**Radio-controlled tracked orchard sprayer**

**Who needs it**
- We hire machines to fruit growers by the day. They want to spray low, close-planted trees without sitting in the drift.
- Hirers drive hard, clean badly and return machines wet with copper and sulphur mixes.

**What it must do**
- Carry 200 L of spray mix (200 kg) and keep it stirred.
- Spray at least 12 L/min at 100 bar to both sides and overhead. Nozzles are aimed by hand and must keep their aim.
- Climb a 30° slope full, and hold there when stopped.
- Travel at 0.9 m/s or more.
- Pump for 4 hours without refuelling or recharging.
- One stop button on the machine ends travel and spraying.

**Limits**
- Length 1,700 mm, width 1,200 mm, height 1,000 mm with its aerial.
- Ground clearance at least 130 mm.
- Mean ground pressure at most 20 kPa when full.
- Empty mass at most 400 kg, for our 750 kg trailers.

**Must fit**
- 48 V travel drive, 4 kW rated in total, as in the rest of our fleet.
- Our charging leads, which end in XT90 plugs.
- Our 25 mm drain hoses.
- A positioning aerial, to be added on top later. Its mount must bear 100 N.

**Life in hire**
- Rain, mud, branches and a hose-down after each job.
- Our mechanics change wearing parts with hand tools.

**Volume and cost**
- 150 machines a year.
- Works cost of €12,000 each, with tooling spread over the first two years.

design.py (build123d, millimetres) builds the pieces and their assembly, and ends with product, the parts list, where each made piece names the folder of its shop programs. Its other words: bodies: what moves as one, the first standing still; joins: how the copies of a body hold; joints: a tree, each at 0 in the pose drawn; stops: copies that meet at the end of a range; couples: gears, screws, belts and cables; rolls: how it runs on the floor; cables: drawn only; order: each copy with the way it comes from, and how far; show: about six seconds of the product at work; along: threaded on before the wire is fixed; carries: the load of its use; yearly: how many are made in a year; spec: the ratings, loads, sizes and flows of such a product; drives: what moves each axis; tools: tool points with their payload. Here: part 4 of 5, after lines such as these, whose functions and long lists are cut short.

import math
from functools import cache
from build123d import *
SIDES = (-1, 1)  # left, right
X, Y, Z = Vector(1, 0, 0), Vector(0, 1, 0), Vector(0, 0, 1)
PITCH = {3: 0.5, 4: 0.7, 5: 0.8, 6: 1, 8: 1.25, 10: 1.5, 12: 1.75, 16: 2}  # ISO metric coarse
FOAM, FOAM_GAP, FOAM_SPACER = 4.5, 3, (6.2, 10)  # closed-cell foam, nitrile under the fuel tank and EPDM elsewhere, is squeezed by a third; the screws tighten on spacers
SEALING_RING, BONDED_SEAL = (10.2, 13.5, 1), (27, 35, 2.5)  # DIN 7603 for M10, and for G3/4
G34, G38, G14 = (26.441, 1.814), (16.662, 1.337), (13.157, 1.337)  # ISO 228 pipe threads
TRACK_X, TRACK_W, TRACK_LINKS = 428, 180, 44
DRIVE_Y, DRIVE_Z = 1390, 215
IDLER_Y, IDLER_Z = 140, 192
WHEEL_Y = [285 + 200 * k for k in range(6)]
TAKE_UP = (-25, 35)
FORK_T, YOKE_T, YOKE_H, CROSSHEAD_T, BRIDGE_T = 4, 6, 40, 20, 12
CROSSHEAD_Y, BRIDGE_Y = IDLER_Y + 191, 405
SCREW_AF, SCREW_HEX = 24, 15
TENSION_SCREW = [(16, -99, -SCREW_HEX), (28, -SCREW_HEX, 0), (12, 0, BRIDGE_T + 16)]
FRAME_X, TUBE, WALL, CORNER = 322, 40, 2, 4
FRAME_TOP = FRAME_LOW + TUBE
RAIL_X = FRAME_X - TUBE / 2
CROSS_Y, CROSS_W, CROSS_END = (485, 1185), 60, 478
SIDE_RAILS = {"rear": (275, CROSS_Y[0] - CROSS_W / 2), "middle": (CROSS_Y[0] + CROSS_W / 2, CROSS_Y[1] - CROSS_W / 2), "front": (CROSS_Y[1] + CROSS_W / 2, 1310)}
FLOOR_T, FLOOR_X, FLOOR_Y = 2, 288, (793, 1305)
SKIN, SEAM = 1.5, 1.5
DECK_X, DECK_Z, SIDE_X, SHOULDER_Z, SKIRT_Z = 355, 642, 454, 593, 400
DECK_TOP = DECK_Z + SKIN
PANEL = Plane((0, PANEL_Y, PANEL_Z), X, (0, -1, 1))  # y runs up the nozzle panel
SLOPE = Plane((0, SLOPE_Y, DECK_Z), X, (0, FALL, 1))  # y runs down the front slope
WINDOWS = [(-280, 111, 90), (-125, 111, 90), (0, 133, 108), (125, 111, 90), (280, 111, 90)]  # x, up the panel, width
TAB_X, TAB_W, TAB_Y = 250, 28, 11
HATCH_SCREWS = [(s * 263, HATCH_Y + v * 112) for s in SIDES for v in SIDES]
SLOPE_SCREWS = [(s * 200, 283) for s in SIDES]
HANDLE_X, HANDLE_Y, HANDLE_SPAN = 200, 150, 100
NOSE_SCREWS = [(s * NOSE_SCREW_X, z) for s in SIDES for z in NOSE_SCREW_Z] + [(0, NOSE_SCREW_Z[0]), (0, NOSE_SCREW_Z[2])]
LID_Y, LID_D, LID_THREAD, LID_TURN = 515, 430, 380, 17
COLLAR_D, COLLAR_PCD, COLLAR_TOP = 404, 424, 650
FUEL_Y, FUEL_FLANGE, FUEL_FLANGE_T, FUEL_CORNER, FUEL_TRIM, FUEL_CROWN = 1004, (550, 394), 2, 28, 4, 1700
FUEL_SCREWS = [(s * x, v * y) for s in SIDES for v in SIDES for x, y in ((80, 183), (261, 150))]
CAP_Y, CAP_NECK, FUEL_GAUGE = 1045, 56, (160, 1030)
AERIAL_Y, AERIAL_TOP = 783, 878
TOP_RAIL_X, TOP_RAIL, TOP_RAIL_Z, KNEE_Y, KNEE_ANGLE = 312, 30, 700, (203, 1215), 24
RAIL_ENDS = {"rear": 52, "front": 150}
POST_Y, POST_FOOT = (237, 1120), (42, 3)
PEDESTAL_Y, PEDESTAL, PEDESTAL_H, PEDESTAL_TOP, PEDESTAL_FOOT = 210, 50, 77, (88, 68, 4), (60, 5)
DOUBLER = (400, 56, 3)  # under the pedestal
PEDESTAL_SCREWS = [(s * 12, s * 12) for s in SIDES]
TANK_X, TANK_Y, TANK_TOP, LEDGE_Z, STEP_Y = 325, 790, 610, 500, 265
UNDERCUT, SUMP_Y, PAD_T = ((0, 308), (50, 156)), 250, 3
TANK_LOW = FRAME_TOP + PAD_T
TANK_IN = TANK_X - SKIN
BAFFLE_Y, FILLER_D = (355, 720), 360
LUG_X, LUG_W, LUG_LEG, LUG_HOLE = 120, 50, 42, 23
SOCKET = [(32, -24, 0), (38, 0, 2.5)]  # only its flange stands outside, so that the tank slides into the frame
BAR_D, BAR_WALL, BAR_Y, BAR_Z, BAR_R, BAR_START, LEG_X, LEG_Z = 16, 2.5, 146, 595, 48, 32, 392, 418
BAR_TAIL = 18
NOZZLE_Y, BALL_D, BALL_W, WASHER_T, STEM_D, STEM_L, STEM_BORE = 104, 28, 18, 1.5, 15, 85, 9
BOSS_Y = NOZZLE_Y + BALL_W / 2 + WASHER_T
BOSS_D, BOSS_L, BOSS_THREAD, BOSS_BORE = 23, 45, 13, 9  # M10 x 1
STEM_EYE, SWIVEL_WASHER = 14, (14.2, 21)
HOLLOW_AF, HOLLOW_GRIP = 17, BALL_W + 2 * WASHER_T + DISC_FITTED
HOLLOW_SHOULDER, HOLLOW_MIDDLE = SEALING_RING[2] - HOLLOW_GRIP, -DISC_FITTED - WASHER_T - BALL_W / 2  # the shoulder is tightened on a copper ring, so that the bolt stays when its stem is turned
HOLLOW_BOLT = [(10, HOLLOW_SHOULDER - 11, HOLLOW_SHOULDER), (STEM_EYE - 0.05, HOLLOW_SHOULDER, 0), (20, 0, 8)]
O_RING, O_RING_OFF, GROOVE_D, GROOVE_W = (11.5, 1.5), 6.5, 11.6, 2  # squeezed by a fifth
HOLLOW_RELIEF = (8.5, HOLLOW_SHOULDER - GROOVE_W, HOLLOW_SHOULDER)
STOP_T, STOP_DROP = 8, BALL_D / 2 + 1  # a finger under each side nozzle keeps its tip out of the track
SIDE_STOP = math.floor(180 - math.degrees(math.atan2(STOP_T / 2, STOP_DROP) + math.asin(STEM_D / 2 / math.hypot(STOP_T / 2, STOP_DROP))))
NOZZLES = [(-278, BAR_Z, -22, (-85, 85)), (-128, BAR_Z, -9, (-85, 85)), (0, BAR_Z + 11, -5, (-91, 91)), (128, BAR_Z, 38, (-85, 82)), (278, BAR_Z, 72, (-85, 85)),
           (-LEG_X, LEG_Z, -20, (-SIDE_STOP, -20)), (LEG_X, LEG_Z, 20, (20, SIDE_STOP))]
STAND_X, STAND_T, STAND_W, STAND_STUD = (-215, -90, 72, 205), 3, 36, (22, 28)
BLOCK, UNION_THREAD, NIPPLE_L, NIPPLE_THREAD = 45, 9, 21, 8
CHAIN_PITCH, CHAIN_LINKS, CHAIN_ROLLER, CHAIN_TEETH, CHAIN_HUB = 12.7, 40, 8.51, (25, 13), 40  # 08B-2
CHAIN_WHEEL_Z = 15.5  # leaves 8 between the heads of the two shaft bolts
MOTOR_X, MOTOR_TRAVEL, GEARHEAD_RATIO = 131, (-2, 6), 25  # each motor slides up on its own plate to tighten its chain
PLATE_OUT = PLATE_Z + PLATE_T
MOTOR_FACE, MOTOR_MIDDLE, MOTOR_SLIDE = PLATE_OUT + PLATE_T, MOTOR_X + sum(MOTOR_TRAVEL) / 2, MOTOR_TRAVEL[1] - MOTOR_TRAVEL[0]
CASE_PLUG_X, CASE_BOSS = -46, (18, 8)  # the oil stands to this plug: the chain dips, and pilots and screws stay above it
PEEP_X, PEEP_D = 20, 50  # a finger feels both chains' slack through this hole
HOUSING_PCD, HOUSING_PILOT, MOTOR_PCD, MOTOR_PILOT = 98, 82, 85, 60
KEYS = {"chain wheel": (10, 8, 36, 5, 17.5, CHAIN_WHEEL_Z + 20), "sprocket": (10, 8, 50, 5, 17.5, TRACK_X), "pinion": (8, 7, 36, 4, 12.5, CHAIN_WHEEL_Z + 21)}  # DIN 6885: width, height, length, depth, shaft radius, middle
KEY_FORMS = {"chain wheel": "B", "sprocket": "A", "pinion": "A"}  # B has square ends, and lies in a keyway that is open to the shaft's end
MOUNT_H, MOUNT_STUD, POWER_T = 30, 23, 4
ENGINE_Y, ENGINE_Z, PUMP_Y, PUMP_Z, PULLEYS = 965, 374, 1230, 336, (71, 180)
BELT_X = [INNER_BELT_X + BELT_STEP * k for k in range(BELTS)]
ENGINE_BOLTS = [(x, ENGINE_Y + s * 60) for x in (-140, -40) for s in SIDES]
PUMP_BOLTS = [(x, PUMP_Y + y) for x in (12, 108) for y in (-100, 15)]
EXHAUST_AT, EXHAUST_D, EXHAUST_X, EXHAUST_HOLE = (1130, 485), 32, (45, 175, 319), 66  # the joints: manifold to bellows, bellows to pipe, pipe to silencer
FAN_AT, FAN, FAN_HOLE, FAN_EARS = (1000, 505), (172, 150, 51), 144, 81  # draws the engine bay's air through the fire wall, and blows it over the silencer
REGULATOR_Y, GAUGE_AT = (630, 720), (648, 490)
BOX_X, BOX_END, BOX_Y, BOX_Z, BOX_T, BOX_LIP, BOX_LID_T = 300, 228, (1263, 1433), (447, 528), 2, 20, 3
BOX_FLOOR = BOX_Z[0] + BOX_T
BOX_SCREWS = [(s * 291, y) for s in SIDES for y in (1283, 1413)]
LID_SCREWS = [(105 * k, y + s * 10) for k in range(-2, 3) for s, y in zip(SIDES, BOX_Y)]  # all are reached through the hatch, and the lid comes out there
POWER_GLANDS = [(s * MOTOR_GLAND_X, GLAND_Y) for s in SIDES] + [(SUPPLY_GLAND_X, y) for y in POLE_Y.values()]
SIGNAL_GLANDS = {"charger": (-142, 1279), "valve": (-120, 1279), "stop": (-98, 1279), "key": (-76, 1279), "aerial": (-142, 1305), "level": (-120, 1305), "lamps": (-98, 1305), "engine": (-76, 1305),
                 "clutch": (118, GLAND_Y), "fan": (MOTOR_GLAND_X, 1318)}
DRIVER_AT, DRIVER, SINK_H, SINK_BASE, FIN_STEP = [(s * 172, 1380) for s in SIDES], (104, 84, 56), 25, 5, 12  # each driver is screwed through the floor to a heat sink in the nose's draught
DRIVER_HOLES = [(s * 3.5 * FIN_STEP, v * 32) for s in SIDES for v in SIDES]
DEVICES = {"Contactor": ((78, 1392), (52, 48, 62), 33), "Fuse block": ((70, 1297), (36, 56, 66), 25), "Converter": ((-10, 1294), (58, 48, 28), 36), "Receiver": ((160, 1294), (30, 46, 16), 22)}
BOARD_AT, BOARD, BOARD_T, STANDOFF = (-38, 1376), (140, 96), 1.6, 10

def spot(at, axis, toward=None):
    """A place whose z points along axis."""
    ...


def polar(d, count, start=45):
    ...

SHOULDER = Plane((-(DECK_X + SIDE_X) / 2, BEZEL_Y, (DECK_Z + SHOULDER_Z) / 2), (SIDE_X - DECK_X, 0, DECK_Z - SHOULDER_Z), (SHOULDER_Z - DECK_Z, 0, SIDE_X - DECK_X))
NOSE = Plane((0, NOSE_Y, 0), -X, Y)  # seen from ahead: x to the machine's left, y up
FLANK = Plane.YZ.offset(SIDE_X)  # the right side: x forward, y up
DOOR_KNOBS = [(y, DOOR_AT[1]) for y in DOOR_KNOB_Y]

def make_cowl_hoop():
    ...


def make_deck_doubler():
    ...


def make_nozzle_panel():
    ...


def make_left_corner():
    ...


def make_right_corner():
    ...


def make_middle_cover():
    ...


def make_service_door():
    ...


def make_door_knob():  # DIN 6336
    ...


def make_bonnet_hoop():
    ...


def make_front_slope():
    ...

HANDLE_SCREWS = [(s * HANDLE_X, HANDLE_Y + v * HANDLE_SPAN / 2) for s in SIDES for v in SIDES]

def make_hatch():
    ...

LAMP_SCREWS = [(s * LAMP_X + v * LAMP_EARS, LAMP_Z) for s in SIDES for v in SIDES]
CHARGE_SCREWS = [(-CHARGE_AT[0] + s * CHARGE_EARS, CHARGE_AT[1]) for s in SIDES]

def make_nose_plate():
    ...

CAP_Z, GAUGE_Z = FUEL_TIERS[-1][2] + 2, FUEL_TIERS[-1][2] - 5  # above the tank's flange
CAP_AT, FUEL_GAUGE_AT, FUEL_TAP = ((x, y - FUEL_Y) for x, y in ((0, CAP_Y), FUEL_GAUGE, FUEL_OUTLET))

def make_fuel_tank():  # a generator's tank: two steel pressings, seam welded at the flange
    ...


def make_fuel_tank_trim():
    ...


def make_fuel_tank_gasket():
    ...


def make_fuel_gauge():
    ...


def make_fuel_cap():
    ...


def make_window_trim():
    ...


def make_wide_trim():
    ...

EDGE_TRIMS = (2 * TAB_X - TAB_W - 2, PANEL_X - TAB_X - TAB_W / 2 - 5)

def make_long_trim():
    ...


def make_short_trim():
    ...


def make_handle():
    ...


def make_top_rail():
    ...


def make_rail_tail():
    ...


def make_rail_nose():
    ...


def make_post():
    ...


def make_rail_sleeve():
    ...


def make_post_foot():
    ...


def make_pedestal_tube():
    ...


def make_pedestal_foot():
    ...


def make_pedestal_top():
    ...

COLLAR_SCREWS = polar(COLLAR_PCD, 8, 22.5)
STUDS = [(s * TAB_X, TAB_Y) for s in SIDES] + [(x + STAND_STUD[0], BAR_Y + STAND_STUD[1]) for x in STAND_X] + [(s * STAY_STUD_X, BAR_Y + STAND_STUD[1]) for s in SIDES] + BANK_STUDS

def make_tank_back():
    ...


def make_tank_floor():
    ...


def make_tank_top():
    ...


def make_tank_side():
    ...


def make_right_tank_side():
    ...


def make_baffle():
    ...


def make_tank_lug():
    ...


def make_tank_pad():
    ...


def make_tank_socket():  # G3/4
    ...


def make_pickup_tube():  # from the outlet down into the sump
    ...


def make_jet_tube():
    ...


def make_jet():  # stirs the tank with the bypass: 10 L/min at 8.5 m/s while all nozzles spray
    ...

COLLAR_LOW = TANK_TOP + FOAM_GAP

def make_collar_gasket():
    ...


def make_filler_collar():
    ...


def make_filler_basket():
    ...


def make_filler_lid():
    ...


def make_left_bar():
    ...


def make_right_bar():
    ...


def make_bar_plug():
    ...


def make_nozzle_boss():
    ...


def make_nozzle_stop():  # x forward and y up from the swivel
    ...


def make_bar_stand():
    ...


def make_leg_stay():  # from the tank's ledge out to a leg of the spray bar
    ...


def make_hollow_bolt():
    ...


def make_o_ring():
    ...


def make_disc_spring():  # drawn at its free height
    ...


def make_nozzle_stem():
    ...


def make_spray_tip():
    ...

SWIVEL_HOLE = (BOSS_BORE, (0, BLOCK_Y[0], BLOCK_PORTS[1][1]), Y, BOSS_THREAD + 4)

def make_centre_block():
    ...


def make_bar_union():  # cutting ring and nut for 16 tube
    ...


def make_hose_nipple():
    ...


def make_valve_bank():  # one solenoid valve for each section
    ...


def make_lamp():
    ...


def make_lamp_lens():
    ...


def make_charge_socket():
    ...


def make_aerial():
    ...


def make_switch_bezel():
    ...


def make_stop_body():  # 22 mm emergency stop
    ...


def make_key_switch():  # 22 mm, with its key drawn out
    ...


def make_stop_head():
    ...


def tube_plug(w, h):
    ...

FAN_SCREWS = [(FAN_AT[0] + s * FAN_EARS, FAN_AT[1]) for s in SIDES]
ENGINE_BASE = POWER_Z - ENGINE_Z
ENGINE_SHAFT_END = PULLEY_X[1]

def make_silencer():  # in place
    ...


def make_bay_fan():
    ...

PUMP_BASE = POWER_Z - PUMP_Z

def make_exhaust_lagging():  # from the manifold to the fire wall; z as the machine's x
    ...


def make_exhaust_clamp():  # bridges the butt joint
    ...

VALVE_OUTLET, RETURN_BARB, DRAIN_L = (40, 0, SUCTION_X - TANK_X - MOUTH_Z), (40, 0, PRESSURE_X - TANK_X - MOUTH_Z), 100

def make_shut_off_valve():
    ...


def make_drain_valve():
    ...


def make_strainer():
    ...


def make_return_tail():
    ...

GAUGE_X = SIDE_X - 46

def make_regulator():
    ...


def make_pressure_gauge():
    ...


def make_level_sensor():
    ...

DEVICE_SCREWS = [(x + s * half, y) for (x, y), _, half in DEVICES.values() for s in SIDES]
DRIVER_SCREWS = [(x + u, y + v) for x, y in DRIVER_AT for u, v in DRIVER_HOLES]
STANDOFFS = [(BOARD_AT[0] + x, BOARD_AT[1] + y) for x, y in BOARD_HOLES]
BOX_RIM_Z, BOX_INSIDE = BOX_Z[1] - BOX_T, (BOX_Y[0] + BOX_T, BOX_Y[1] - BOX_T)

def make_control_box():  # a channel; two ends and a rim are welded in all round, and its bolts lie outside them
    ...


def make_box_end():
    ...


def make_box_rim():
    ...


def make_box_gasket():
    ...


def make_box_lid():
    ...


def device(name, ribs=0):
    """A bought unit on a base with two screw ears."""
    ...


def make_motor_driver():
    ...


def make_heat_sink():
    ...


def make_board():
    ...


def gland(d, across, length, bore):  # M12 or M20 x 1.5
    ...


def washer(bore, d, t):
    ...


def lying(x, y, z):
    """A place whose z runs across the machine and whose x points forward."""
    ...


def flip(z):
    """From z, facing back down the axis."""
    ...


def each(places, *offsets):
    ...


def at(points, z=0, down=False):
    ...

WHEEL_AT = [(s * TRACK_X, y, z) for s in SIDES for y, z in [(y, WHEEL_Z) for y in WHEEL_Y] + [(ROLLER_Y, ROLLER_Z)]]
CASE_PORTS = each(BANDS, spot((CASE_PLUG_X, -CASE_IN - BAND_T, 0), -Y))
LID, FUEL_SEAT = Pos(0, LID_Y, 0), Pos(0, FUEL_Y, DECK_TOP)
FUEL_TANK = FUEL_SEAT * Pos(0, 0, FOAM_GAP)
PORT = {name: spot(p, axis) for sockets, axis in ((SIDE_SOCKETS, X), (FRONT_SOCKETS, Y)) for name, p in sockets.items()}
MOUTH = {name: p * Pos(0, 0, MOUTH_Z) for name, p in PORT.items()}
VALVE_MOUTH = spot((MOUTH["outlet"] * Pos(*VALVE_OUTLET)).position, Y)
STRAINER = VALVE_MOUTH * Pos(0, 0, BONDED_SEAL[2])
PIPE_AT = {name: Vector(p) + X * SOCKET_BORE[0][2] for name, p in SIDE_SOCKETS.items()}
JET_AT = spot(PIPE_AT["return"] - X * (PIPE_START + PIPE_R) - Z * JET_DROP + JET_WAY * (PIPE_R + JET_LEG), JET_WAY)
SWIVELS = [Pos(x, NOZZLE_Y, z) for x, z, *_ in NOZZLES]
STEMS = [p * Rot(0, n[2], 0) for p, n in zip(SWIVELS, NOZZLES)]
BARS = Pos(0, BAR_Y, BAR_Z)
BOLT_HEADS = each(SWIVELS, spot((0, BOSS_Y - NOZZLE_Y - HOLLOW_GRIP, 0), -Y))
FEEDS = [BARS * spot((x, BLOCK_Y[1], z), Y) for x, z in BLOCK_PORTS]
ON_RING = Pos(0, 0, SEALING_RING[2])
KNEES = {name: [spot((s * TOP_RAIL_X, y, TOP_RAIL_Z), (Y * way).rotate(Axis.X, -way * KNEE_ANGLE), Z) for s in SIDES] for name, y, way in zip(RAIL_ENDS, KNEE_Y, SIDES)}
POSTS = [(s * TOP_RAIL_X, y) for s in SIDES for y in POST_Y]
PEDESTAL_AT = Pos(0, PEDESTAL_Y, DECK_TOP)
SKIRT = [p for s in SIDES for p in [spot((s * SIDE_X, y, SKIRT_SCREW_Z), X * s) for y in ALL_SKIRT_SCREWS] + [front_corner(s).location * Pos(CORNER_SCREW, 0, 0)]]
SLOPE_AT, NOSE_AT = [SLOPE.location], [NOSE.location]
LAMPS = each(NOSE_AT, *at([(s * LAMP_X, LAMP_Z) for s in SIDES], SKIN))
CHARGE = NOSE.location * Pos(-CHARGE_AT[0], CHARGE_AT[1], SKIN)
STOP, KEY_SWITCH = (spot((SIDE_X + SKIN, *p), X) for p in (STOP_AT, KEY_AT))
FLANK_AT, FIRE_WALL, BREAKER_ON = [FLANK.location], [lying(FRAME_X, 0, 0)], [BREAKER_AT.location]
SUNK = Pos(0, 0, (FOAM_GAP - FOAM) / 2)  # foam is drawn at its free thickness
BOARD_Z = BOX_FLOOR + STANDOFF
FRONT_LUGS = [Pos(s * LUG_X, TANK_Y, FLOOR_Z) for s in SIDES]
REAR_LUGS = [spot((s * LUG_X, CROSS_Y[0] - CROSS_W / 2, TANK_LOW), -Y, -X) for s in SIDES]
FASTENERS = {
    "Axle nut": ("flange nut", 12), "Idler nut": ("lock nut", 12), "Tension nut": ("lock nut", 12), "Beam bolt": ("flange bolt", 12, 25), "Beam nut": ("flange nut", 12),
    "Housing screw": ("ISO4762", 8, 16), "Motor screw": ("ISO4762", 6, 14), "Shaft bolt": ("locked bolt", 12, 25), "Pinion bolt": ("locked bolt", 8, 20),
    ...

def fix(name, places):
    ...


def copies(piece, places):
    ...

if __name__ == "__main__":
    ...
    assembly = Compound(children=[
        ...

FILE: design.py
        lying(0, *EXHAUST_AT) * make_exhaust_lagging(),  # Exhaust lagging-1
        *copies(make_exhaust_clamp(), [lying(x, *EXHAUST_AT) for x in EXHAUST_X[::2]]),  # Exhaust clamp
        Pos() * make_silencer(),  # Silencer-1
        FIRE_WALL[0] * Pos(*FAN_AT, SKIN) * make_bay_fan(),  # Bay fan-1
        *fix("Fan screw", each(FIRE_WALL, *at(FAN_SCREWS, SKIN + FAN[2]))),  # Fan screw

        Pos() * make_tank_floor(),  # Tank floor-1
        Pos() * make_tank_back(),  # Tank back-1
        Pos(0, LID_Y, TANK_TOP - SKIN) * make_tank_top(),  # Tank top-1
        lying(-TANK_X, 0, 0) * make_tank_side(),  # Tank side-1
        lying(TANK_IN, 0, 0) * make_right_tank_side(),  # Right tank side-1
        *copies(make_baffle(), [spot((0, y, TANK_LOW + SKIN), -Y) for y in BAFFLE_Y]),  # Baffle
        *copies(make_tank_socket(), PORT.values()),  # Tank socket
        Pos(PIPE_AT["outlet"]) * make_pickup_tube(),  # Pickup tube-1
        Pos(PIPE_AT["return"]) * make_jet_tube(),  # Jet tube-1
        JET_AT * make_jet(),  # Jet-1
        *copies(make_tank_lug(), REAR_LUGS + FRONT_LUGS),  # Tank lug
        *fix("Stud", at(STUDS, LEDGE_Z - SKIN)),  # Stud
        *copies(make_tank_pad(), at([(s * RAIL_X, (SIDE_RAILS["rear"][0] + TANK_Y) / 2) for s in SIDES], FRAME_TOP) + [spot((0, CROSS_Y[0], FRAME_TOP), Z, Y)]),  # Tank pad
        *fix("Rear tank bolt", each(REAR_LUGS, Pos(0, LUG_HOLE, PAD_T))),  # Rear tank bolt
        *fix("Tank nut", each(REAR_LUGS, Pos(0, LUG_HOLE, 0) * flip(-CROSS_W))),  # Tank nut
        *fix("Lug nut", each(FRONT_LUGS, Pos(0, LUG_HOLE, PAD_T))),  # Lug nut
        *fix("Front tank bolt", each(FRONT_LUGS, Pos(0, LUG_HOLE, 0) * flip(-TUBE - FLOOR_T))),  # Front tank bolt
        MOUTH["outlet"] * make_shut_off_valve(),  # Tank valve-1
        STRAINER * make_strainer(),  # Strainer-1
        MOUTH["return"] * make_return_tail(),  # Return tail-1
        MOUTH["level"] * make_level_sensor(),  # Level sensor-1
        MOUTH["drain"] * make_drain_valve(),  # Drain valve-1
        *copies(washer(*BONDED_SEAL), each(PORT.values(), Pos(0, 0, SOCKET[-1][2])) + [VALVE_MOUTH]),  # Bonded seal
        Pos() * make_regulator(),  # Regulator-1
        spot((GAUGE_X, *GAUGE_AT), X) * make_pressure_gauge(),  # Pressure gauge-1
        *fix("Collar stud", each([LID], *at(COLLAR_SCREWS, TANK_TOP - SKIN))),  # Collar stud
        LID * Pos(0, 0, TANK_TOP) * SUNK * make_collar_gasket(),  # Collar gasket-1
        *copies(washer(*FOAM_SPACER, FOAM_GAP), each([LID], *at(COLLAR_SCREWS, TANK_TOP)) + each([FUEL_SEAT], *at(FUEL_SCREWS)) + at(LID_SCREWS, BOX_Z[1])),  # Gasket spacer
        LID * Pos(0, 0, COLLAR_LOW) * make_filler_collar(),  # Filler collar-1
        *fix("Collar nut", each([LID], *at(COLLAR_SCREWS, COLLAR_LOW + 4))),  # Collar nut
        LID * Pos(0, 0, COLLAR_LOW + 6) * make_filler_basket(),  # Filler basket-1
        LID * Pos(0, 0, COLLAR_TOP) * Rot(0, 0, LID_TURN) * make_filler_lid(),  # Filler lid-1

        BARS * make_left_bar(),  # Left spray bar-1
        BARS * make_right_bar(),  # Right spray bar-1
        BARS * make_centre_block(),  # Centre block-1
        *copies(make_bar_union(), [BARS * spot(X * s * BLOCK / 2, X * s) for s in SIDES]),  # Bar union
        *copies(make_hose_nipple(), each(FEEDS, ON_RING)),  # Hose nipple
        Pos() * make_valve_bank(),  # Valve bank-1
        *copies(make_bar_plug(), at([(s * LEG_X, BAR_Y) for s in SIDES], LEG_Z - BAR_TAIL, True)),  # Bar plug
        *copies(make_nozzle_boss(), [spot((x, BOSS_Y, z), Y, X if z > LEG_Z else Z) for x, z, *_ in sorted(NOZZLES) if x]),  # Nozzle boss
        *copies(make_nozzle_stop(), [lying(s * LEG_X - STOP_T / 2, NOZZLE_Y, LEG_Z) for s in SIDES]),  # Nozzle stop
        *copies(make_bar_stand(), at([(x, BAR_Y) for x in STAND_X], LEDGE_Z)),  # Bar stand
        *copies(make_leg_stay(), [Pos(-LEG_X, BAR_Y, LEDGE_Z + STAND_T) * Rot(0, 180, 0), Pos(LEG_X, BAR_Y, LEDGE_Z)]),  # Leg stay
        *fix("Stud nut", at(STUDS[:2], LEDGE_Z + SKIN) + at(STUDS[2:], LEDGE_Z + STAND_T)),  # Stud nut
        *copies(make_nozzle_stem(), STEMS),  # Nozzle stem
        *copies(make_spray_tip(), each(STEMS, Pos(0, 0, STEM_L) * ON_RING)),  # Spray tip
        *copies(washer(*SWIVEL_WASHER, WASHER_T), each(SWIVELS, *[spot(Y * s * BALL_W / 2, Y * s) for s in SIDES])),  # Swivel washer
        *copies(make_hollow_bolt(), BOLT_HEADS),  # Hollow bolt
        *copies(make_disc_spring(), BOLT_HEADS),  # Disc spring
        *copies(make_o_ring(), each(BOLT_HEADS, *[Pos(0, 0, HOLLOW_MIDDLE - s * O_RING_OFF) for s in SIDES])),  # O-ring
        *copies(washer(*SEALING_RING), each(BOLT_HEADS, Pos(0, 0, -HOLLOW_GRIP)) + each(STEMS, Pos(0, 0, STEM_L)) + FEEDS + [CASE_PORTS[0] * Pos(0, 0, CASE_BOSS[1])]),  # Sealing ring

        Pos() * make_control_box(),  # Control box-1
        *copies(make_box_end(), [lying(x, 0, 0) for x in (-BOX_END - BOX_T, BOX_END)]),  # Box end
        Pos(0, 0, BOX_RIM_Z) * make_box_rim(),  # Box rim-1
        *fix("Device nut", at(DEVICE_SCREWS, BOX_Z[0], True)),  # Device nut
        *fix("Lid nut", at(LID_SCREWS, BOX_RIM_Z, True)),  # Lid nut
        *fix("Standoff", at(STANDOFFS, BOX_Z[0])),  # Standoff
        *copies(gland(20, 24, 26, 13), at(POWER_GLANDS, BOX_Z[0], True)),  # Gland
        *fix("Gland nut", at(POWER_GLANDS, BOX_FLOOR)),  # Gland nut
        *copies(gland(12, 15, 20, 6), at(SIGNAL_GLANDS.values(), BOX_Z[0], True)),  # Small gland
        *fix("Small gland nut", at(SIGNAL_GLANDS.values(), BOX_FLOOR)),  # Small gland nut
        *copies(make_motor_driver(), at(DRIVER_AT, BOX_FLOOR)),  # Motor driver
        *copies(make_heat_sink(), at(DRIVER_AT, BOX_Z[0], True)),  # Heat sink
        *fix("Driver screw", at(DRIVER_SCREWS, BOX_Z[0] - SINK_BASE, True)),  # Driver screw
        Pos(*DEVICES["Contactor"][0], BOX_FLOOR) * device("Contactor", 2),  # Contactor-1
        Pos(*DEVICES["Fuse block"][0], BOX_FLOOR) * device("Fuse block", 1),  # Fuse block-1
        Pos(*DEVICES["Converter"][0], BOX_FLOOR) * device("Converter", 5),  # Converter-1
        Pos(*DEVICES["Receiver"][0], BOX_FLOOR) * device("Receiver"),  # Receiver-1
        *fix("Device screw", at(DEVICE_SCREWS, BOX_FLOOR + 3)),  # Device screw
        Pos(*BOARD_AT, BOARD_Z) * make_board(),  # Board-1
        *fix("Board screw", at(STANDOFFS, BOARD_Z + BOARD_T)),  # Board screw
        *fix("Box bolt", at(BOX_SCREWS, BOX_FLOOR)),  # Box bolt
        Pos(0, 0, BOX_Z[1]) * SUNK * make_box_gasket(),  # Box gasket-1
        Pos(0, 0, BOX_Z[1] + FOAM_GAP) * make_box_lid(),  # Box lid-1
        *fix("Lid screw", at(LID_SCREWS, BOX_Z[1] + FOAM_GAP + BOX_LID_T)),  # Lid screw

        Pos() * make_cowl_hoop(),  # Cowl hoop-1
        PEDESTAL_AT * Pos(0, 0, -SKIN - DOUBLER[2]) * make_deck_doubler(),  # Deck doubler-1
        Pos() * make_nozzle_panel(),  # Nozzle panel-1
        Pos() * make_left_corner(),  # Left corner-1
        Pos() * make_right_corner(),  # Right corner-1
        *copies(make_window_trim(), [PANEL.location * Pos(x, y) for x, y, _ in WINDOWS if x]),  # Window trim
        PANEL.location * Pos(*WINDOWS[2][:2]) * make_wide_trim(),  # Wide trim-1
        PANEL.location * make_long_trim(),  # Long trim-1
        *copies(make_short_trim(), [PANEL.location * Pos(s * (TAB_X + TAB_W / 2 + 1 + EDGE_TRIMS[1] / 2), 0) for s in SIDES]),  # Short trim
        PEDESTAL_AT * make_pedestal_foot(),  # Pedestal foot-1
        PEDESTAL_AT * Pos(0, 0, PEDESTAL_FOOT[1]) * make_pedestal_tube(),  # Pedestal tube-1
        PEDESTAL_AT * Pos(0, 0, PEDESTAL_FOOT[1] + PEDESTAL_H) * make_pedestal_top(),  # Pedestal top-1
        *fix("Pedestal screw", each([PEDESTAL_AT], *at(PEDESTAL_SCREWS, -SKIN - DOUBLER[2], True))),  # Pedestal screw
        Pos() * make_middle_cover(),  # Middle cover-1
        *fix("Door nut", each(FLANK_AT, *at(DOOR_KNOBS, 0, True))),  # Door nut
        FLANK.location * Pos(0, 0, SKIN) * make_service_door(),  # Service door-1
        *copies(make_door_knob(), each(FLANK_AT, *at(DOOR_KNOBS, 2 * SKIN))),  # Door knob
        Pos() * make_bonnet_hoop(),  # Bonnet hoop-1
        Pos() * make_front_slope(),  # Front slope-1
        *fix("Fuel tank nut", each([FUEL_SEAT], *at(FUEL_SCREWS, -SKIN, True))),  # Fuel tank nut
        *fix("Hatch nut", each(SLOPE_AT, *at(HATCH_SCREWS, 0, True))),  # Hatch nut
        Pos(0, AERIAL_Y, DECK_TOP) * make_aerial(),  # Aerial-1
        *fix("Aerial nut", at([(0, AERIAL_Y)], DECK_Z, True)),  # Aerial nut
        SHOULDER.location * Pos(0, 0, SKIN) * make_switch_bezel(),  # Switch bezel-1
        STOP * make_stop_body(),  # Stop button-1
        STOP * make_stop_head(),  # Stop head-1
        KEY_SWITCH * make_key_switch(),  # Key switch-1
        *fix("Switch nut", each([STOP, KEY_SWITCH], flip(-SKIN))),  # Switch nut
        *fix("Skirt screw", each(SKIRT, Pos(0, 0, SKIN))),  # Skirt screw
        *fix("Slope screw", each(SLOPE_AT, *at(SLOPE_SCREWS, SKIN))),  # Slope screw
        SLOPE.location * Pos(0, 0, SKIN) * make_hatch(),  # Hatch-1

        *copies(make_handle(), each(SLOPE_AT, *at([(s * HANDLE_X, HANDLE_Y) for s in SIDES], 2 * SKIN))),  # Handle
        *fix("Handle screw", each(SLOPE_AT, *at(HANDLE_SCREWS, SKIN, True))),  # Handle screw
        *fix("Hatch screw", each(SLOPE_AT, *at(HATCH_SCREWS, 2 * SKIN))),  # Hatch screw
        NOSE.location * make_nose_plate(),  # Nose plate-1
        *fix("Nose nut", each(NOSE_AT, *at(LAMP_SCREWS + CHARGE_SCREWS, 0, True))),  # Nose nut
        *copies(make_lamp(), LAMPS),  # Lamp
        *copies(make_lamp_lens(), LAMPS),  # Lamp lens
        *fix("Lamp screw", each(NOSE_AT, *at(LAMP_SCREWS, SKIN + 2.5))),  # Lamp screw
        CHARGE * make_charge_socket(),  # Charge socket-1
        *fix("Socket screw", each(NOSE_AT, *at(CHARGE_SCREWS, SKIN + 3))),  # Socket screw
        *fix("Nose screw", each(NOSE_AT, *at(NOSE_SCREWS, SKIN))),  # Nose screw
        FUEL_SEAT * SUNK * make_fuel_tank_gasket(),  # Fuel tank gasket-1
        FUEL_TANK * make_fuel_tank(),  # Fuel tank-1
        FUEL_TANK * make_fuel_tank_trim(),  # Fuel tank trim-1
        FUEL_TANK * Pos(*FUEL_GAUGE_AT, GAUGE_Z) * make_fuel_gauge(),  # Fuel gauge-1
        *fix("Fuel tank screw", each([FUEL_TANK], *at(FUEL_SCREWS, FUEL_FLANGE_T))),  # Fuel tank screw
        FUEL_TANK * Pos(*CAP_AT, CAP_Z) * make_fuel_cap(),  # Fuel cap-1
        *copies(make_top_rail(), [spot((s * TOP_RAIL_X, KNEE_Y[0], TOP_RAIL_Z), Y, Z) for s in SIDES]),  # Top rail
        *copies(make_rail_tail(), KNEES["rear"]),  # Rail tail
        *copies(make_rail_nose(), KNEES["front"]),  # Rail nose
        *copies(tube_plug(TOP_RAIL, TOP_RAIL), [knee * Pos(0, 0, RAIL_ENDS[end]) for end in KNEES for knee in KNEES[end]]),  # Rail plug
        *copies(make_post(), at(POSTS, DECK_TOP + POST_FOOT[1])),  # Post
        *copies(make_rail_sleeve(), at(POSTS, DECK_TOP + POST_FOOT[1])),  # Rail sleeve
        *copies(make_post_foot(), at(POSTS, DECK_TOP)),  # Post foot
        *fix("Rail bolt", at(POSTS, TOP_RAIL_Z + TOP_RAIL / 2)),  # Rail bolt
    ])


# The product

def made(material, finish, *names, **more):
    return {name: {"folder": name.lower().replace(" ", "_"), "material": material, "finish": finish, **more} for name in names}


def bought(what, material, finish, grams, *threads, **more):
    return {"bought": what, "material": material, "finish": finish, "grams": grams, **({"threads": list(threads)} if threads else {}), **more}


def thread(male, d, pitch, start, end):
    """A thread between two points, or between two heights on the z axis."""
    start, end = ([0, 0, p] if isinstance(p, (int, float)) else list(p) for p in (start, end))
    return {"male": male, "d": d, "pitch": pitch, "from": start, "to": end}


def tapped(d, points, z0, z1):
    return [thread(False, d, PITCH[d], (x, y, z0), (x, y, z1)) for x, y in points]


def fastener(kind, d, length=0):
    if kind == "flange bolt":
        return bought(f"hex flange bolt M{d} x {length}, serrated, class 8.8, zinc plated, DIN 6921", "steel, class 8.8", "zinc steel", round(d * d * (length + 2.4 * d) / 160, 1), thread(True, d, PITCH[d], 0, -length))
    if kind == "flange nut":
        return bought(f"hex flange nut M{d}, serrated, class 8, zinc plated, DIN 6923", "steel, class 8", "zinc steel", round(d ** 3 / 78, 1), thread(False, d, PITCH[d], 0, d))
    if kind == "locked bolt":
        return bought(f"hexagon bolt M{d} x {length}, class 8.8, zinc plated, with thread lock, DIN 267-27", "steel, class 8.8", "zinc steel", round(d * d * (length + 2 * d) / 160, 1), thread(True, d, PITCH[d], 0, -length))
    if kind == "lock nut":
        return bought(f"all-metal flange lock nut M{d}, class 8, zinc plated, DIN 6927", "steel, class 8", "zinc steel", round(d ** 3 / 78, 1), thread(False, d, PITCH[d], 0, d))
    if kind == "thin nut":
        return bought(f"panel lock nut M{d} x {1 if d == 10 else 1.5}", "brass", "nickel", d / 3, thread(False, d, 1 if d == 10 else 1.5, 0, 4 if d == 10 else 6))
    if kind == "rivet nut":
        return bought("blind rivet nut M8, flat head, sheet 0.5-3, steel", "zinc steel", "zinc steel", 6.7, thread(False, d, PITCH[d], -8.5, -16.5))
    if kind == "weld nut":
        return bought(f"hexagon weld nut M{d}, DIN 929, stainless A2", "stainless steel 304", "stainless steel", 10, thread(False, d, PITCH[d], 0, 8))
    if kind == "weld screw":
        return bought(f"weld screw M{d} x {length}, ring projection, stainless A2", "stainless steel 304", "stainless steel", 5.5, thread(True, d, PITCH[d], 1.5, length))
    return {"bought": f"TAPPING {d}x{length}" if kind == "TAPPING" else f"{kind} M{d}" + f"x{length}" * bool(length)}


def n(name, *numbers):
    """Copies by their numbers."""
    return [f"{name}-{k}" for k in numbers]


def run(name, count, group=0):
    """The copies of one of several groups that have so many each."""
    return n(name, *range(group * count + 1, (group + 1) * count + 1))


def one(*names):
    return [f"{name}-1" for name in names]


def link_all(how, first, *others):
    return [[first, other, how] for other in others]


def put(names, way=None, travel=60, **more):
    step = {"put": [names] if isinstance(names, str) else names, **more}
    return step if way is None else {**step, "from": list(way), "travel": travel}


def group(name, *steps):
    return {"group": name, "steps": list(steps)}


S235, S355, INOX, BLACK, BRIGHT = "mild steel S235", "structural steel S355", "stainless steel 304", "black paint", "stainless steel"
ENGINE_SET = "petrol engine 390 cc, 8 kW at 3600 rpm, with 48 V 5 kW starter motor-generator"
TANK_SET = "generator fuel tank 13 L, pressed steel, 550 x 394 flange, with level gauge, filler screen and outlet coupling"
PUMP_SET = "three-plunger pump 25 L/min 120 bar at 1420 rpm, with 12 V 45 W 50 N m clutch pulley SPZ 180, three grooves"
MOTOR_SET = "brushless gear motor 48 V 2000 W 4500 rpm, planetary gearbox 25:1, Hall sensors, 5 N m spring brake"
LAMP_SET, STOP_SET = "LED lamp 12 V 6 W, flush, 112 x 52", "emergency stop switch, 22 mm bush, latching mushroom, two NC contacts, IP67"
TRIM_NAME = "edge trim, U section for 1.5 sheet, "

pieces = {
    **made(S235, BLACK, "Cross tube", "Rear rail", "Middle rail", "Front rail", "Tie tube", "Long crush tube", "Short crush tube", "Foot", "Floor plate", "Bearer", "Bearer stub", "Upright", "Bow", "Longeron", "Left cheek", "Right cheek", "Bay wall", "Fire wall", "Rib", "Partition",
           "Left shelf", "Right shelf", "Brow bar", "Chin bar", "Box ledge", "Battery tray", "Battery strap", "Breaker bracket", "Power plate", "Case plate", "Motor plate", "Case band", "Case boss", "Sleeve", "Sleeve flange",
           "Track beam", "Idler fork", "Screw bridge", "Roller bracket", "Top rail", "Rail tail", "Rail nose", "Post", "Post foot", "Pedestal foot", "Pedestal tube", "Pedestal top"),
    **made(S235, "zinc steel", "Yoke arm", "Yoke boss", "Crosshead", "Distance tube", "Case spacer", "Rail sleeve"),
    **made(S355, BLACK, "Inner housing", "Outer housing"),
    **made("steel C45", "zinc steel", "Wheel axle", "Idler axle", "Tension screw"),
    **made("free-cutting steel 11SMnPb30", "zinc steel", "Wheel spacer", "Idler spacer", "Inner collar"),
    **made("alloy steel 42CrMo4", "blackened steel", "Half shaft"),
    **made("cast steel", BLACK, "Sprocket"),
    **made("ductile iron", BLACK, "Idler"),
    **made(INOX, BRIGHT, "Cowl hoop", "Deck doubler", "Nozzle panel", "Left corner", "Right corner", "Middle cover", "Service door", "Bonnet hoop", "Front slope", "Hatch", "Nose plate", "Tank floor", "Tank back", "Tank top", "Tank side",
           "Right tank side", "Baffle", "Tank socket", "Pickup tube", "Jet tube", "Jet", "Tank lug", "Left spray bar", "Right spray bar", "Centre block", "Bar plug", "Nozzle boss", "Nozzle stop",
           "Bar stand", "Leg stay", "Nozzle stem", "Hollow bolt", "Exhaust pipe", "Seal collar"),
    **made("aluminium 5052-H32", "aluminium", "Heat shield", "Control box", "Box end", "Box rim", "Box lid"),
    **made("rubber NBR", "black rubber", "Case gasket"),
    **made("rubber EPDM", "black rubber", "Tank pad"),
    **made("nitrile foam", "black rubber", "Fuel tank gasket"),  # withstands petrol
    **made("foam", "black rubber", "Box gasket", "Collar gasket", "Battery pad"),
    **made("PA6-GF30", "black plastic", "Road wheel"),
    **made("FR4", "green", "Board"),
    **{name: fastener(*size) for name, size in FASTENERS.items()},
    **{f"{place} bearing {race}": {"bought": "BEARING 6204"} for place in ("Wheel", "Idler") for race in ("inner", "outer")},
    "Shaft bearing inner": bought("ball bearing 6207-2RS, 35 x 72 x 17", "bearing steel 100Cr6", "steel", 95),
    "Shaft bearing outer": bought("ball bearing 6207-2RS, 35 x 72 x 17", "bearing steel 100Cr6", "steel", 195),
    "Circlip": bought("bore circlip DIN 472 72 x 2.5, groove 75 x 2.65", "spring steel", "blackened steel", 20, flexible=True),
    "Shaft seal": bought("rotary shaft seal 45 x 72 x 8, type AS, NBR", "rubber NBR", "black rubber", 30),
    "Wheel seal": bought("rotary shaft seal 26 x 47 x 7, type AS, NBR", "rubber NBR", "black rubber", 12),
    "Track": bought("rubber track belt 180 x 72 x 44, steel cores and cords", "rubber", "#2b2b2d rubber", 25000, flexible=True),
    "Chain": bought(f"roller chain 08B-2, duplex, {CHAIN_LINKS} pitches", "steel", "grey steel", 690),
    "Chain wheel": bought("duplex sprocket 08B-2, 25 teeth, bore 35, keyway 10", "steel C45", "steel", 1030),
    "Pinion": bought("duplex sprocket 08B-2, 13 teeth, hardened, bore 25, keyway 8", "steel C45", "steel", 270),
    **{f"{name.capitalize()} key": bought("parallel key DIN6885 {} {} x {} x {}".format(KEY_FORMS[name], *size), "steel C45", "steel", round(math.prod(size[:3]) / 135, 1)) for name, size in KEYS.items()},
    "Shaft washer": bought("shaft end washer 13.5 x 44 x 4, hardened", "steel", "zinc steel", 43),
    "Pinion washer": bought("shaft end washer 8.4 x 28 x 4", "steel", "zinc steel", 18),
    "Pulley washer": bought("shaft end washer 8.4 x 32 x 4", "steel", "zinc steel", 24),
    "Gasket spacer": bought("spacer sleeve 6.2 x 10 x 3, stainless A2", INOX, BRIGHT, 1.1),
    "Gear motor": bought(MOTOR_SET, "aluminium", "black paint", 8900, *tapped(6, polar(MOTOR_PCD, 4), MOTOR_FACE, MOTOR_FACE + 11)),
    "Gear motor shaft": bought(MOTOR_SET, "steel", "steel", 550, thread(False, 8, PITCH[8], CHAIN_WHEEL_Z + 1, CHAIN_WHEEL_Z + 20)),
    "Case plug": bought("screw plug DIN 910 M10 x 1", "steel", "zinc steel", 12, thread(True, 10, 1, 0, -8)),
    "Oil plug": bought("taper screw plug DIN 906 M10 x 1, hexagon socket", "steel", "zinc steel", 3.5, thread(True, 10, 1, 0, -8)),
    "Inspection plug": bought(f"blind grommet for a {PEEP_D} hole in 3 sheet, oil-proof", "rubber NBR", "black rubber", 9),
    "Breather": bought("breather plug M10 x 1", "brass", "brass", 14, thread(True, 10, 1, 0, -6)),
    "Cross tube plug": bought("tube end plug for 60 x 40", "polyethylene", "black plastic", 12),
    "Frame plug": bought("tube end plug for 40 x 40", "polyethylene", "black plastic", 8),
    "Rail plug": bought("tube end plug for 30 x 30", "polyethylene", "black plastic", 5),
    "Engine block": bought(ENGINE_SET, "aluminium", "aluminium", 19500, *tapped(10, [(x, y - ENGINE_Y) for x, y in ENGINE_BOLTS], ENGINE_BASE, ENGINE_BASE + 24)),
    "Fan shroud": bought(ENGINE_SET, "steel", BLACK, 4000),
    "Generator": bought(ENGINE_SET, "aluminium", "dark grey paint", 10000),
    "Air cleaner": bought(ENGINE_SET, "PP", "black plastic", 1000),
    "Silencer": bought("oval silencer for a 390 cc engine, 32 inlet and tail pipe, with spark arrester", "steel", BLACK, 2000),
    "Fuel tank": bought(TANK_SET, "steel", "#e3202a paint", 3600, thread(True, CAP_NECK, 3, (*CAP_AT, CAP_Z), (*CAP_AT, CAP_Z + 6))),
    "Fuel gauge": bought(TANK_SET, "PA6", "grey plastic", 40),
    "Fuel tank trim": bought("edge trim, U section for 2 sheet, ring {} x {}".format(*FUEL_FLANGE), "rubber NBR", "black rubber", 50),
    "Crankshaft": bought(ENGINE_SET, "steel", "steel", 1300, thread(False, 8, PITCH[8], (ENGINE_SHAFT_END - 1, 0, 0), (ENGINE_SHAFT_END - 24, 0, 0))),
    "Fuel cap": bought("vented fuel cap, 56 neck", "steel", "chrome", 90, thread(False, 56, 3, 0, 6)),
    "Engine pulley": bought("V-belt pulley SPZ 71, three grooves, bore 25, keyway 8", "cast iron", "blackened steel", 890),
    "Belt": bought("V-belt XPZ 937", "rubber", "black rubber", 60, flexible=True),
    "Pump": bought(PUMP_SET, "aluminium", "blue paint", 7300, *tapped(8, [(x, y - PUMP_Y) for x, y in PUMP_BOLTS], PUMP_BASE, PUMP_BASE + 18)),
    "Clutch pulley": bought(PUMP_SET, "steel", "blackened steel", 3550),
    "Rubber mount": bought("rubber buffer mount 40 x 30 M8, two studs 23 mm", "rubber", "black rubber", 90, thread(True, 8, PITCH[8], 0, -MOUNT_STUD), thread(True, 8, PITCH[8], MOUNT_H, MOUNT_H + MOUNT_STUD)),
    "Exhaust clamp": bought("exhaust sleeve clamp 32 x 50", INOX, BRIGHT, 95),
    "Exhaust bellows": bought("exhaust bellows 32 x 130, with weld ends", INOX, BRIGHT, 130),
    "Exhaust lagging": bought("exhaust lagging, silica fibre mat 15 thick, 1000 C, laced with stainless wire", "silica fibre felt", "#c9c4b8 felt", 130),
    "Bay fan": bought("axial fan 172 x 150 x 51, 48 V 100 W, 0.22 m3/s, with finger guards and 40 C thermostat", "aluminium", "black paint", 950),
    "Tank valve": bought("angle ball valve G3/4, male union and female, lever, 30 bar", "brass", "nickel", 420, thread(True, *G34, 0, -12), thread(False, *G34, VALVE_OUTLET, Vector(VALVE_OUTLET) - X * 14)),
    "Strainer": bought("suction line strainer G3/4, male union, 50 mesh, tail for 19 hose", "PP", "black plastic", 280, thread(True, *G34, 0, -12)),
    "Return tail": bought("hose barb elbow G3/4, male union, hose 13 mm", "brass", "brass", 140, thread(True, *G34, 0, -12)),
    "Level sensor": bought("hydrostatic level sensor G3/4, 5 V, 0 to 1 m", "stainless steel 316", BRIGHT, 150, thread(True, *G34, 0, -12)),
    "Drain valve": bought("ball valve G3/4, male union, T-handle, tail for 25 hose", "brass", "nickel", 330, thread(True, *G34, 0, -12)),
    "Bonded seal": bought("bonded seal G3/4, 27 x 35 x 2.5, stainless ring with FKM lip", INOX, BRIGHT, 5),
    "Regulator": bought("pressure regulator 40 L/min, 20 to 120 bar, with bypass, hand knob and G1/4 gauge port", "brass", "brass", 700, thread(False, *G14, (GAUGE_X, *GAUGE_AT), (GAUGE_X - 14, *GAUGE_AT))),
    "Pressure gauge": bought("pressure gauge 63, 0 to 160 bar, glycerine filled, back entry G1/4, with sealing washer", INOX, BRIGHT, 200, thread(True, *G14, 0, -11)),
    "Filler collar": bought("tank lid ring 430", "PP", "black plastic", 600, thread(False, LID_THREAD, 8, COLLAR_TOP - COLLAR_LOW, 9)),
    "Filler lid": bought("screw-on tank lid 430 with breather", "PP", "#3a3a3c plastic", 950, thread(True, LID_THREAD, 8, 0, -24)),
    "Filler basket": bought("filler basket strainer 370", "PP", "white plastic", 450),
    "Valve bank": bought("manifold with three solenoid valves 12 V 14 W, 150 bar, Kv 0.25, normally shut, FKM seals, one keyed plug", "brass", "brass", 1800),
    "Bar union": bought("straight stud coupling ISO 8434-1, 16 tube to G3/8, with soft seal", "stainless steel 316", BRIGHT, 110, thread(True, *G38, 0, -UNION_THREAD)),
    "Hose nipple": bought("hose end M10 x 1 for DN5 pressure hose", "stainless steel 316", BRIGHT, 18, thread(True, 10, 1, 0, -NIPPLE_THREAD)),
    "Spray tip": bought("flat fan tip 65 degrees, 2.1 L/min at 100 bar, M10 x 1, with screen and anti-drip valve", "stainless steel 303", BRIGHT, 18, thread(True, 10, 1, 0, -7)),
    "Swivel washer": bought("thrust washer 14.2 x 21 x 1.5, acetal", "acetal (POM)", "white plastic", 0.4),
    "Disc spring": bought("disc spring 21 x 14.2 x 0.6, free height 1.2, stainless", "stainless spring steel 301", BRIGHT, 0.9, flexible=True),
    "O-ring": bought("O-ring 11.5 x 1.5, FKM 80 Shore A", "rubber FKM", "black rubber", 0.1),
    "Sealing ring": bought("sealing ring DIN 7603 A 10 x 13.5 x 1, copper", "copper", "copper", 0.5),
    "Window trim": bought(TRIM_NAME + "ring 90 x 70", "rubber EPDM", "black rubber", 10),
    "Wide trim": bought(TRIM_NAME + "ring 108 x 70", "rubber EPDM", "black rubber", 11),
    "Rib trim": bought("edge trim, U section for 2 sheet, ring 80 x 160", "rubber EPDM", "black rubber", 15),
    "Long trim": bought(TRIM_NAME + f"{EDGE_TRIMS[0]} long", "rubber EPDM", "black rubber", 16),
    "Short trim": bought(TRIM_NAME + f"{EDGE_TRIMS[1]:.0f} long", "rubber EPDM", "black rubber", 2),
    "Handle": bought("bridge handle, centres 100, brass inserts M6", "PA6-GF30", "black plastic", 45, *tapped(6, [(0, s * HANDLE_SPAN / 2) for s in SIDES], 0, 13)),
    "Door knob": bought("star knob DIN 6336, 32, stud M6 x 12", "PA6", "black plastic", 14, thread(True, 6, PITCH[6], 0, -12)),
    "Lamp": bought(LAMP_SET, "aluminium", "aluminium", 130),
    "Lamp lens": bought(LAMP_SET, "PC", "#e6ecee plastic", 25),
    "Charge socket": bought("flanged panel socket XT90, 60 V 40 A, two holes M4 at 40", "PA6", "black plastic", 20),
    "Aerial": bought("whip aerial 2.4 GHz, bulkhead M10 x 1", "TPU", "black plastic", 45, thread(True, 10, 1, 0, -12)),
    "Switch bezel": bought("switch bezel, snap-in, 72 x 36", "ABS", "dark grey plastic", 8),
    "Stop button": bought(STOP_SET, "PA6", "yellow plastic", 42, thread(True, 22, 1.5, 0, -14)),
    "Stop head": bought(STOP_SET, "PA6", "red plastic", 14),
    "Key switch": bought("panel key switch 22 mm, 2 positions, maintained, 1 NO, IP65", "PA6", "chrome", 45, thread(True, 22, 1.5, 0, -16)),
    "Battery": bought("lithium-ion battery 48 V 20 Ah, 120 A peak, with 125 A fuse, fused charge port, protection board and thermistor", "ABS", "blue plastic", 7000),
    "Motor driver": bought("brushless motor driver 48 V 60 A peak, Hall inputs, brake output, cooled through its base", "aluminium", "aluminium", 600, *tapped(4, DRIVER_HOLES, 0, 11)),
    "Heat sink": bought("heat sink 104 x 84 x 25, nine fins, drilled", "aluminium", "black paint", 200),
    "Charge controller": bought("starter-generator controller 48 V 5 kW, 54.6 V and 10 A charge limit by battery shunt, 12 V run and start inputs, IP65", "aluminium", "aluminium", 1500),
    "Fuse block": bought("distribution block 48 V 150 A, two poles, with branch fuses 5 A and 5 A", "PA6", "light grey plastic", 160),
    "Contactor": bought("DC contactor 48 V 150 A, coil 12 V", "PA6", "white plastic", 350),
    "Breaker": bought("DC circuit breaker and main switch 125 A, two poles, IP67", "PA6", "light grey plastic", 260),
    "Converter": bought("DC converter 48 V to 12 V 10 A, fused, with remote on/off", "aluminium", "black paint", 150),
    "Receiver": bought("radio receiver 2.4 GHz 5 V, 8 channels, fail-safe", "ABS", "black plastic", 20),
    "Gland": bought("cable gland M20 x 1.5, nylon, IP68", "PA6", "black plastic", 12, thread(True, 20, 1.5, 0, -9)),
    "Small gland": bought("cable gland M12 x 1.5, nylon, IP68", "PA6", "black plastic", 4, thread(True, 12, 1.5, 0, -9)),
}
pieces["Crosshead"]["threads"] = tapped(16, [(0, 0)], 0, CROSSHEAD_T)
pieces["Tension screw"]["threads"] = [thread(True, 16, PITCH[16], TENSION_SCREW[0][1], -SCREW_HEX - 3), thread(True, 12, PITCH[12], TENSION_SCREW[2][2], 3)]
pieces["Nozzle boss"]["threads"] = [thread(False, 10, 1, 0, BOSS_THREAD)]
pieces["Centre block"]["threads"] = [thread(False, 10, 1, SWIVEL_HOLE[1], Vector(SWIVEL_HOLE[1]) + Y * BOSS_THREAD)]
pieces["Hollow bolt"]["threads"] = [thread(True, 10, 1, HOLLOW_BOLT[0][1], HOLLOW_RELIEF[1])]
pieces["Case boss"]["threads"] = [thread(False, 10, 1, 0, CASE_BOSS[1])]
pieces["Collar nut"] = pieces["Stud nut"] = bought("hex flange nut M6, serrated, stainless A2, DIN 6923", INOX, BRIGHT, 2.8, thread(False, 6, PITCH[6], 0, 6))
pieces["Motor stud"] = bought("weld screw M8 x 20, ring projection, class 8.8", "steel, class 8.8", BLACK, 10, thread(True, 8, PITCH[8], 1.5, 20))
pieces["Idler nut"]["finish"] = "blackened steel"
pieces["Axle nut"]["finish"] = pieces["Rail bolt"]["finish"] = pieces["Skirt screw"]["finish"] = "#d9c58c zinc"

bodies, joints, joins, couples, drives, stops = {"frame": one("Cross tube")}, [], [], [], [], []
MOTOR_WATTS, MOTOR_RPM, OVERLOAD, TRACK_RATIO = 2000, 4500, 60 / 48, GEARHEAD_RATIO * CHAIN_TEETH[0] / CHAIN_TEETH[1]
TRACK_TORQUE = round(0.85 * TRACK_RATIO * MOTOR_WATTS * 60 / (math.tau * MOTOR_RPM))


def moving(name, parts, kind, at, axis, on="frame", **more):
    bodies[name] = parts
    joints.append({"name": name, "type": kind, "on": on, "moves": name, "at": list(at), "axis": list(axis), **more})


def wheel_steps(k):
    """Bearings and seals are pressed in; the axle lies between them."""
    inner, outer, spacers, seals = (run(name, 2, k) for name in ("Wheel bearing inner", "Wheel bearing outer", "Wheel spacer", "Wheel seal"))
    return group(f"wheel {k + 1}", put(f"Road wheel-{k + 1}"), put([inner[0], outer[0]], -X), put(f"Wheel axle-{k + 1}", X, 180), put([inner[1], outer[1]], X),
                 put(seals[0], -X), put(seals[1], X), put(spacers[0], -X), put(spacers[1], X))


axle_halves, running_gear, shafts = [], [], ("Half shaft", "Distance tube", "Inner collar", "Seal collar", "Chain wheel key", "Chain wheel", "Sprocket key", "Sprocket")
for j, (s, side) in enumerate(zip(SIDES, ("left", "right"))):
    c, out = (lambda name: f"{name}-{j + 1}"), X * s
    sprocket, track = f"{side} sprocket", c("Track")
    inner, outer, washers, bolts = (run(name, 2, j) for name in ("Shaft bearing inner", "Shaft bearing outer", "Shaft washer", "Shaft bolt"))
    moving(sprocket, [*map(c, shafts), *inner, *washers, *bolts], "hinge", (s * TRACK_X, DRIVE_Y, DRIVE_Z), -X)
    moving(f"{side} motor", [*map(c, ("Gear motor shaft", "Pinion key", "Pinion", "Pinion washer", "Pinion bolt"))], "hinge", (s * PLATE_OUT, DRIVE_Y, DRIVE_Z + MOTOR_X), -X)
    couples.append({"follows": f"{side} motor", "drive": sprocket, "between": [c("Pinion"), c("Chain wheel")], "belt": c("Chain")})
    # gearhead and chain pass on 85% of the motor's torque, and the driver allows 60 A for its rated 48
    drives.append({"joint": sprocket, "by": [c("Gear motor"), c("Gear motor shaft")], "rated": TRACK_TORQUE, "peak": round(OVERLOAD * TRACK_TORQUE), "speed": round(MOTOR_RPM * 6 / TRACK_RATIO), "brake": True})
    joins += link_all("weld", c("Sleeve"), c("Inner housing"), c("Outer housing"), c("Sleeve flange")) + link_all("weld", c("Case plate"), *run("Motor stud", 4, j))
    joins += link_all("press", c("Half shaft"), *inner) + link_all("press", c("Outer housing"), outer[1], c("Shaft seal")) + link_all("snap", c("Outer housing"), c("Circlip"))
    axle_halves.append(group(
        f"{side} half axle", put(c("Sleeve")), put(c("Sleeve flange"), out), put(c("Inner housing"), -out), put(c("Outer housing"), out),
        put(c("Case plate"), -out), put(run("Motor stud", 4, j), -out), put(run("Housing screw", 4, j), -out),
        group(f"{side} drive motor", put(c("Motor plate")), put([c("Gear motor"), c("Gear motor shaft")], out), put(run("Motor screw", 4, j), -out),
              put(c("Pinion key"), Z, 30), put(c("Pinion"), -out), put(c("Pinion washer"), -out), put(c("Pinion bolt"), -out)),
        put(f"@{side} drive motor", out, 70), put(run("Motor nut", 4, j), out, 20),
        put([inner[1], outer[1]], out), put(c("Circlip"), out), put(c("Half shaft"), -out, 420), put(c("Distance tube"), -out, 420), put([inner[0], outer[0]], -out, 80),
        put(c("Seal collar"), out, 110), put(c("Shaft seal"), out, 110), put(c("Sprocket key"), Z), put(c("Sprocket"), out, 100), put(washers[1], out), put(bolts[1], out),
        put(c("Inner collar"), -out), put(c("Chain wheel key"), Z, 30), put(c("Chain wheel"), -out), put(washers[0], -out), put(bolts[0], -out),
        put(c("Chain"), in_place="wound")))  # laid round its wheels and closed with a spring link

    arms, bosses, nuts = run("Yoke arm", 2, j), run("Yoke boss", 2, j), run("Idler nut", 2, j)
    inner, outer = run("Idler bearing inner", 2, j), run("Idler bearing outer", 2, j)
    screw, take_up, turns = f"{side} tension screw", f"{side} take-up", [360 * v / PITCH[16] for v in TAKE_UP]
    moving(screw, [c("Tension screw"), c("Tension nut")], "hinge", (s * TRACK_X, BRIDGE_Y, IDLER_Z), -Y, range=turns, holds_by=[c("Tension nut"), c("Screw bridge")])
    moving(take_up, [c("Crosshead"), *arms, *bosses, c("Idler axle"), c("Idler spacer"), *inner, *nuts], "slide", (s * TRACK_X, IDLER_Y, IDLER_Z), Y, range=list(TAKE_UP))
    moving(f"{side} idler", [c("Idler"), *outer], "hinge", (s * TRACK_X, IDLER_Y, IDLER_Z), -X, on=take_up)
    couples.append({"follows": take_up, "drive": screw, "ratio": PITCH[16] / 360, "between": [c("Crosshead"), c("Tension screw")]})
    couples.append({"follows": f"{side} idler", "drive": sprocket, "between": [c("Idler"), c("Sprocket")], "belt": track})
    stops += [{"joint": take_up, "at": end, "between": [c("Idler axle"), c("Idler fork")]} for end in TAKE_UP]
    joins += link_all("weld", c("Track beam"), *map(c, ("Idler fork", "Roller bracket", "Screw bridge"))) + link_all("weld", c("Screw bridge"), c("Idler fork")) + link_all("press", c("Idler"), *outer)
    joins += link_all("weld", c("Crosshead"), *arms) + [[arm, boss, "weld"] for arm, boss in zip(arms, bosses)]
    running_gear += [
        group(f"{side} beam", put(c("Track beam")), put(c("Screw bridge"), Z, 80), put(c("Idler fork"), Z, 130), put(c("Roller bracket"), Z)),
        put(f"@{side} beam", -Z, 200), put(run("Beam bolt", 8, j), Z), put(run("Beam nut", 8, j), -Z, 90),
        group(f"{side} yoke", put(c("Crosshead")), put(arms[0], -X), put(arms[1], X), put(bosses, Z), put(c("Tension screw"), Y, 80)),
        put(f"@{side} yoke", -Y, 340), put(c("Tension nut"), path=[[0, 20, 0], [0, 0, 50]]),
        group(f"{side} idler wheel", put(c("Idler")), put([inner[0], outer[0]], -X), put(c("Idler spacer"), X), put([inner[1], outer[1]], X)),
        put(f"@{side} idler wheel", -Y, 220), put(c("Idler axle"), out, 190), put(nuts[0], -X, 25), put(nuts[1], X, 25)]

    for i in range(len(WHEEL_Y) + 1):
        k, road = j * (len(WHEEL_Y) + 1) + i, i < len(WHEEL_Y)
        name, wheel = f"{side} road wheel {i + 1}" if road else f"{side} carrier roller", f"Road wheel-{k + 1}"
        pressed = run("Wheel bearing outer", 2, k) + run("Wheel seal", 2, k)
        moving(name, [wheel, *pressed], "hinge", WHEEL_AT[k], -X)
        couples.append({"follows": name, "drive": sprocket, "between": [wheel, c("Sprocket")], "belt": track})
        joins += link_all("press", wheel, *pressed)
        running_gear += [wheel_steps(k), put(f"@wheel {k + 1}", -Z, 120) if road else put(f"@wheel {k + 1}", path=[[0, 0, 75], [s * 170, 0, 0]]),
                         *[put(nut, X * v, 20) for nut, v in zip(run("Axle nut", 2, k), SIDES)]]
    running_gear.append(put(track, in_place="wound"))  # an endless track, levered on with the idler drawn in

moving("engine shaft", one("Crankshaft", "Engine pulley", "Pulley washer", "Pulley bolt"), "hinge", (0, ENGINE_Y, ENGINE_Z), X)
moving("pump shaft", one("Clutch pulley"), "hinge", (BELT_X[0], PUMP_Y, PUMP_Z), X)  # the pulley runs free until the clutch inside it pulls in
couples.append({"follows": "pump shaft", "drive": "engine shaft", "between": one("Clutch pulley", "Engine pulley"), "belt": "Belt-1"})
drives.append({"joint": "engine shaft", "by": one("Engine block", "Crankshaft"), "rated": 21, "peak": 25, "speed": 3600 * 6})
moving("lid", one("Filler lid"), "screw", (0, LID_Y, COLLAR_TOP), Z, pitch=8, range=[0, 1080], comes_out=True)
for k, (x, z, angle, ends) in enumerate(NOZZLES, 1):  # the O-rings seal; disc spring and washers only keep the aim
    moving(f"nozzle {k}", n("Nozzle stem", k) + n("Spray tip", k) + n("Sealing ring", k + len(NOZZLES)), "hinge", (x, NOZZLE_Y, z), Y, range=[end - angle for end in ends], holds_by=[f"Swivel washer-{2 * k}", f"Nozzle stem-{k}"])
stops += [{"joint": f"nozzle {k}", "at": s * SIDE_STOP - NOZZLES[k - 1][2], "between": [f"Nozzle stem-{k}", f"Nozzle stop-{k - 5}"]} for k, s in zip((6, 7), SIDES)]

# MAG welds of the frame
SIDE_RIBS, WALLS, TANK_SIDES = (run("Rib", 3), n("Rib", 4, 5)), one("Bay wall", "Fire wall"), one("Tank side", "Right tank side")
for j, side in enumerate(("Left", "Right")):
    c, (rear, front), ribs, wall = (lambda name: f"{name}-{j + 1}"), run("Upright", 2, j), SIDE_RIBS[j], WALLS[j]
    joins += link_all("weld", "Cross tube-1", c("Rear rail"), c("Middle rail"), run("Foot", 2, j)[0]) + link_all("weld", "Cross tube-2", c("Middle rail"), c("Front rail"), run("Foot", 2, j)[1], front)
    joins += link_all("weld", "Cross tube-1", c("Long crush tube")) + link_all("weld", "Tie tube-1", c("Short crush tube"))
    joins += link_all("weld", c("Middle rail"), "Tie tube-1", rear, "Floor plate-1", wall) + link_all("weld", c("Longeron"), rear, front, *ribs) + link_all("weld", rear, "Bow-1", wall)
    joins += link_all("weld", f"{side} cheek-1", front, c("Front rail"), "Brow bar-1", "Chin bar-1", c("Box ledge")) + link_all("weld", f"{side} shelf-1", *ribs, f"{side} cheek-1", wall)
    joins += link_all("press", f"{side} shelf-1", *run("Skirt nut", 4, j))
    joins += link_all("crimp", c("Longeron"), *run("Rivet nut", 2, j))  # upset behind the tube's wall
    joins += link_all("press", f"{side} cheek-1", *run("Frame nut", 3, 1 - j)) + link_all("press", c("Box ledge"), *run("Frame nut", 2, 5 + j))
    joins += link_all("weld", c("Bearer"), *one("Tie tube", "Floor plate"), "Cross tube-2") + [[rib, trim, "snap"] for rib, trim in zip(ribs, run("Rib trim", 3, j))]
    joins += link_all("press", f"Cross tube-{j + 1}", *run("Cross tube plug", 2, j)) + link_all("press", c("Rear rail"), c("Frame plug")) + link_all("glue", c("Middle rail"), c("Tank pad"))
    joins += link_all("weld", c("Top rail"), c("Rail tail"), c("Rail nose"), *run("Post", 2, j)) + link_all("press", c("Rail tail"), c("Rail plug")) + link_all("press", c("Rail nose"), f"Rail plug-{j + 3}")
    joins += link_all("solder", f"{side} spray bar-1", *run("Nozzle boss", 3, j), *run("Bar stand", 2, j), c("Leg stay"), c("Bar plug"))  # silver brazed with a torch
    joins += link_all("weld", f"Nozzle boss-{(1, 6)[j]}", c("Nozzle stop"))
    joins += link_all("crimp", c("Bar union"), f"{side} spray bar-1")  # cutting rings under union nuts, which can be undone
    joins += link_all("weld", TANK_SIDES[j], *one("Tank floor", "Tank back", "Tank top"), *run("Baffle", 2)) + link_all("weld", f"{side} corner-1", *one("Nozzle panel", "Cowl hoop"))  # TIG
    joins += link_all("weld", c("Box end"), *one("Control box", "Box rim")) + link_all("weld", c("Case band"), c("Case boss")) + link_all("snap", c("Case band"), c("Inspection plug"))
joins += [[post, foot, "weld"] for post, foot in zip(run("Post", 4), run("Post foot", 4))] + link_all("weld", "Pedestal tube-1", *one("Pedestal foot", "Pedestal top"))
joins += link_all("weld", "Floor plate-1", *one("Tie tube", "Bearer stub"), "Cross tube-2") + link_all("weld", "Cross tube-2", "Bearer stub-1") + link_all("glue", "Cross tube-1", "Tank pad-3") + link_all("weld", *run("Case band", 2))
joins += link_all("weld", *one("Left shelf", "Battery tray")) + link_all("glue", *one("Battery tray", "Battery pad")) + link_all("press", "Left shelf-1", *run("Strap nut", 2)) + link_all("press", "Chin bar-1", "Frame nut-7") + link_all("press", "Brow bar-1", *n("Frame nut", 8, 9, 10))
joins += link_all("weld", "Tank floor-1", *one("Tank back", "Tank top", "Jet tube"), *n("Tank socket", 3, 4), *run("Tank lug", 4), *run("Baffle", 2)) + link_all("weld", "Tank back-1", "Tank top-1", *run("Stud", len(STUDS)))
joins += link_all("weld", "Right tank side-1", *run("Tank socket", 2)) + link_all("weld", "Jet tube-1", "Tank socket-2", "Jet-1")
joins += link_all("weld", "Fire wall-1", *one("Right cheek", "Partition"), "Longeron-2", "Upright-4") + link_all("weld", "Partition-1", "Right shelf-1", "Longeron-2") + link_all("weld", *one("Longeron", "Breaker bracket"))
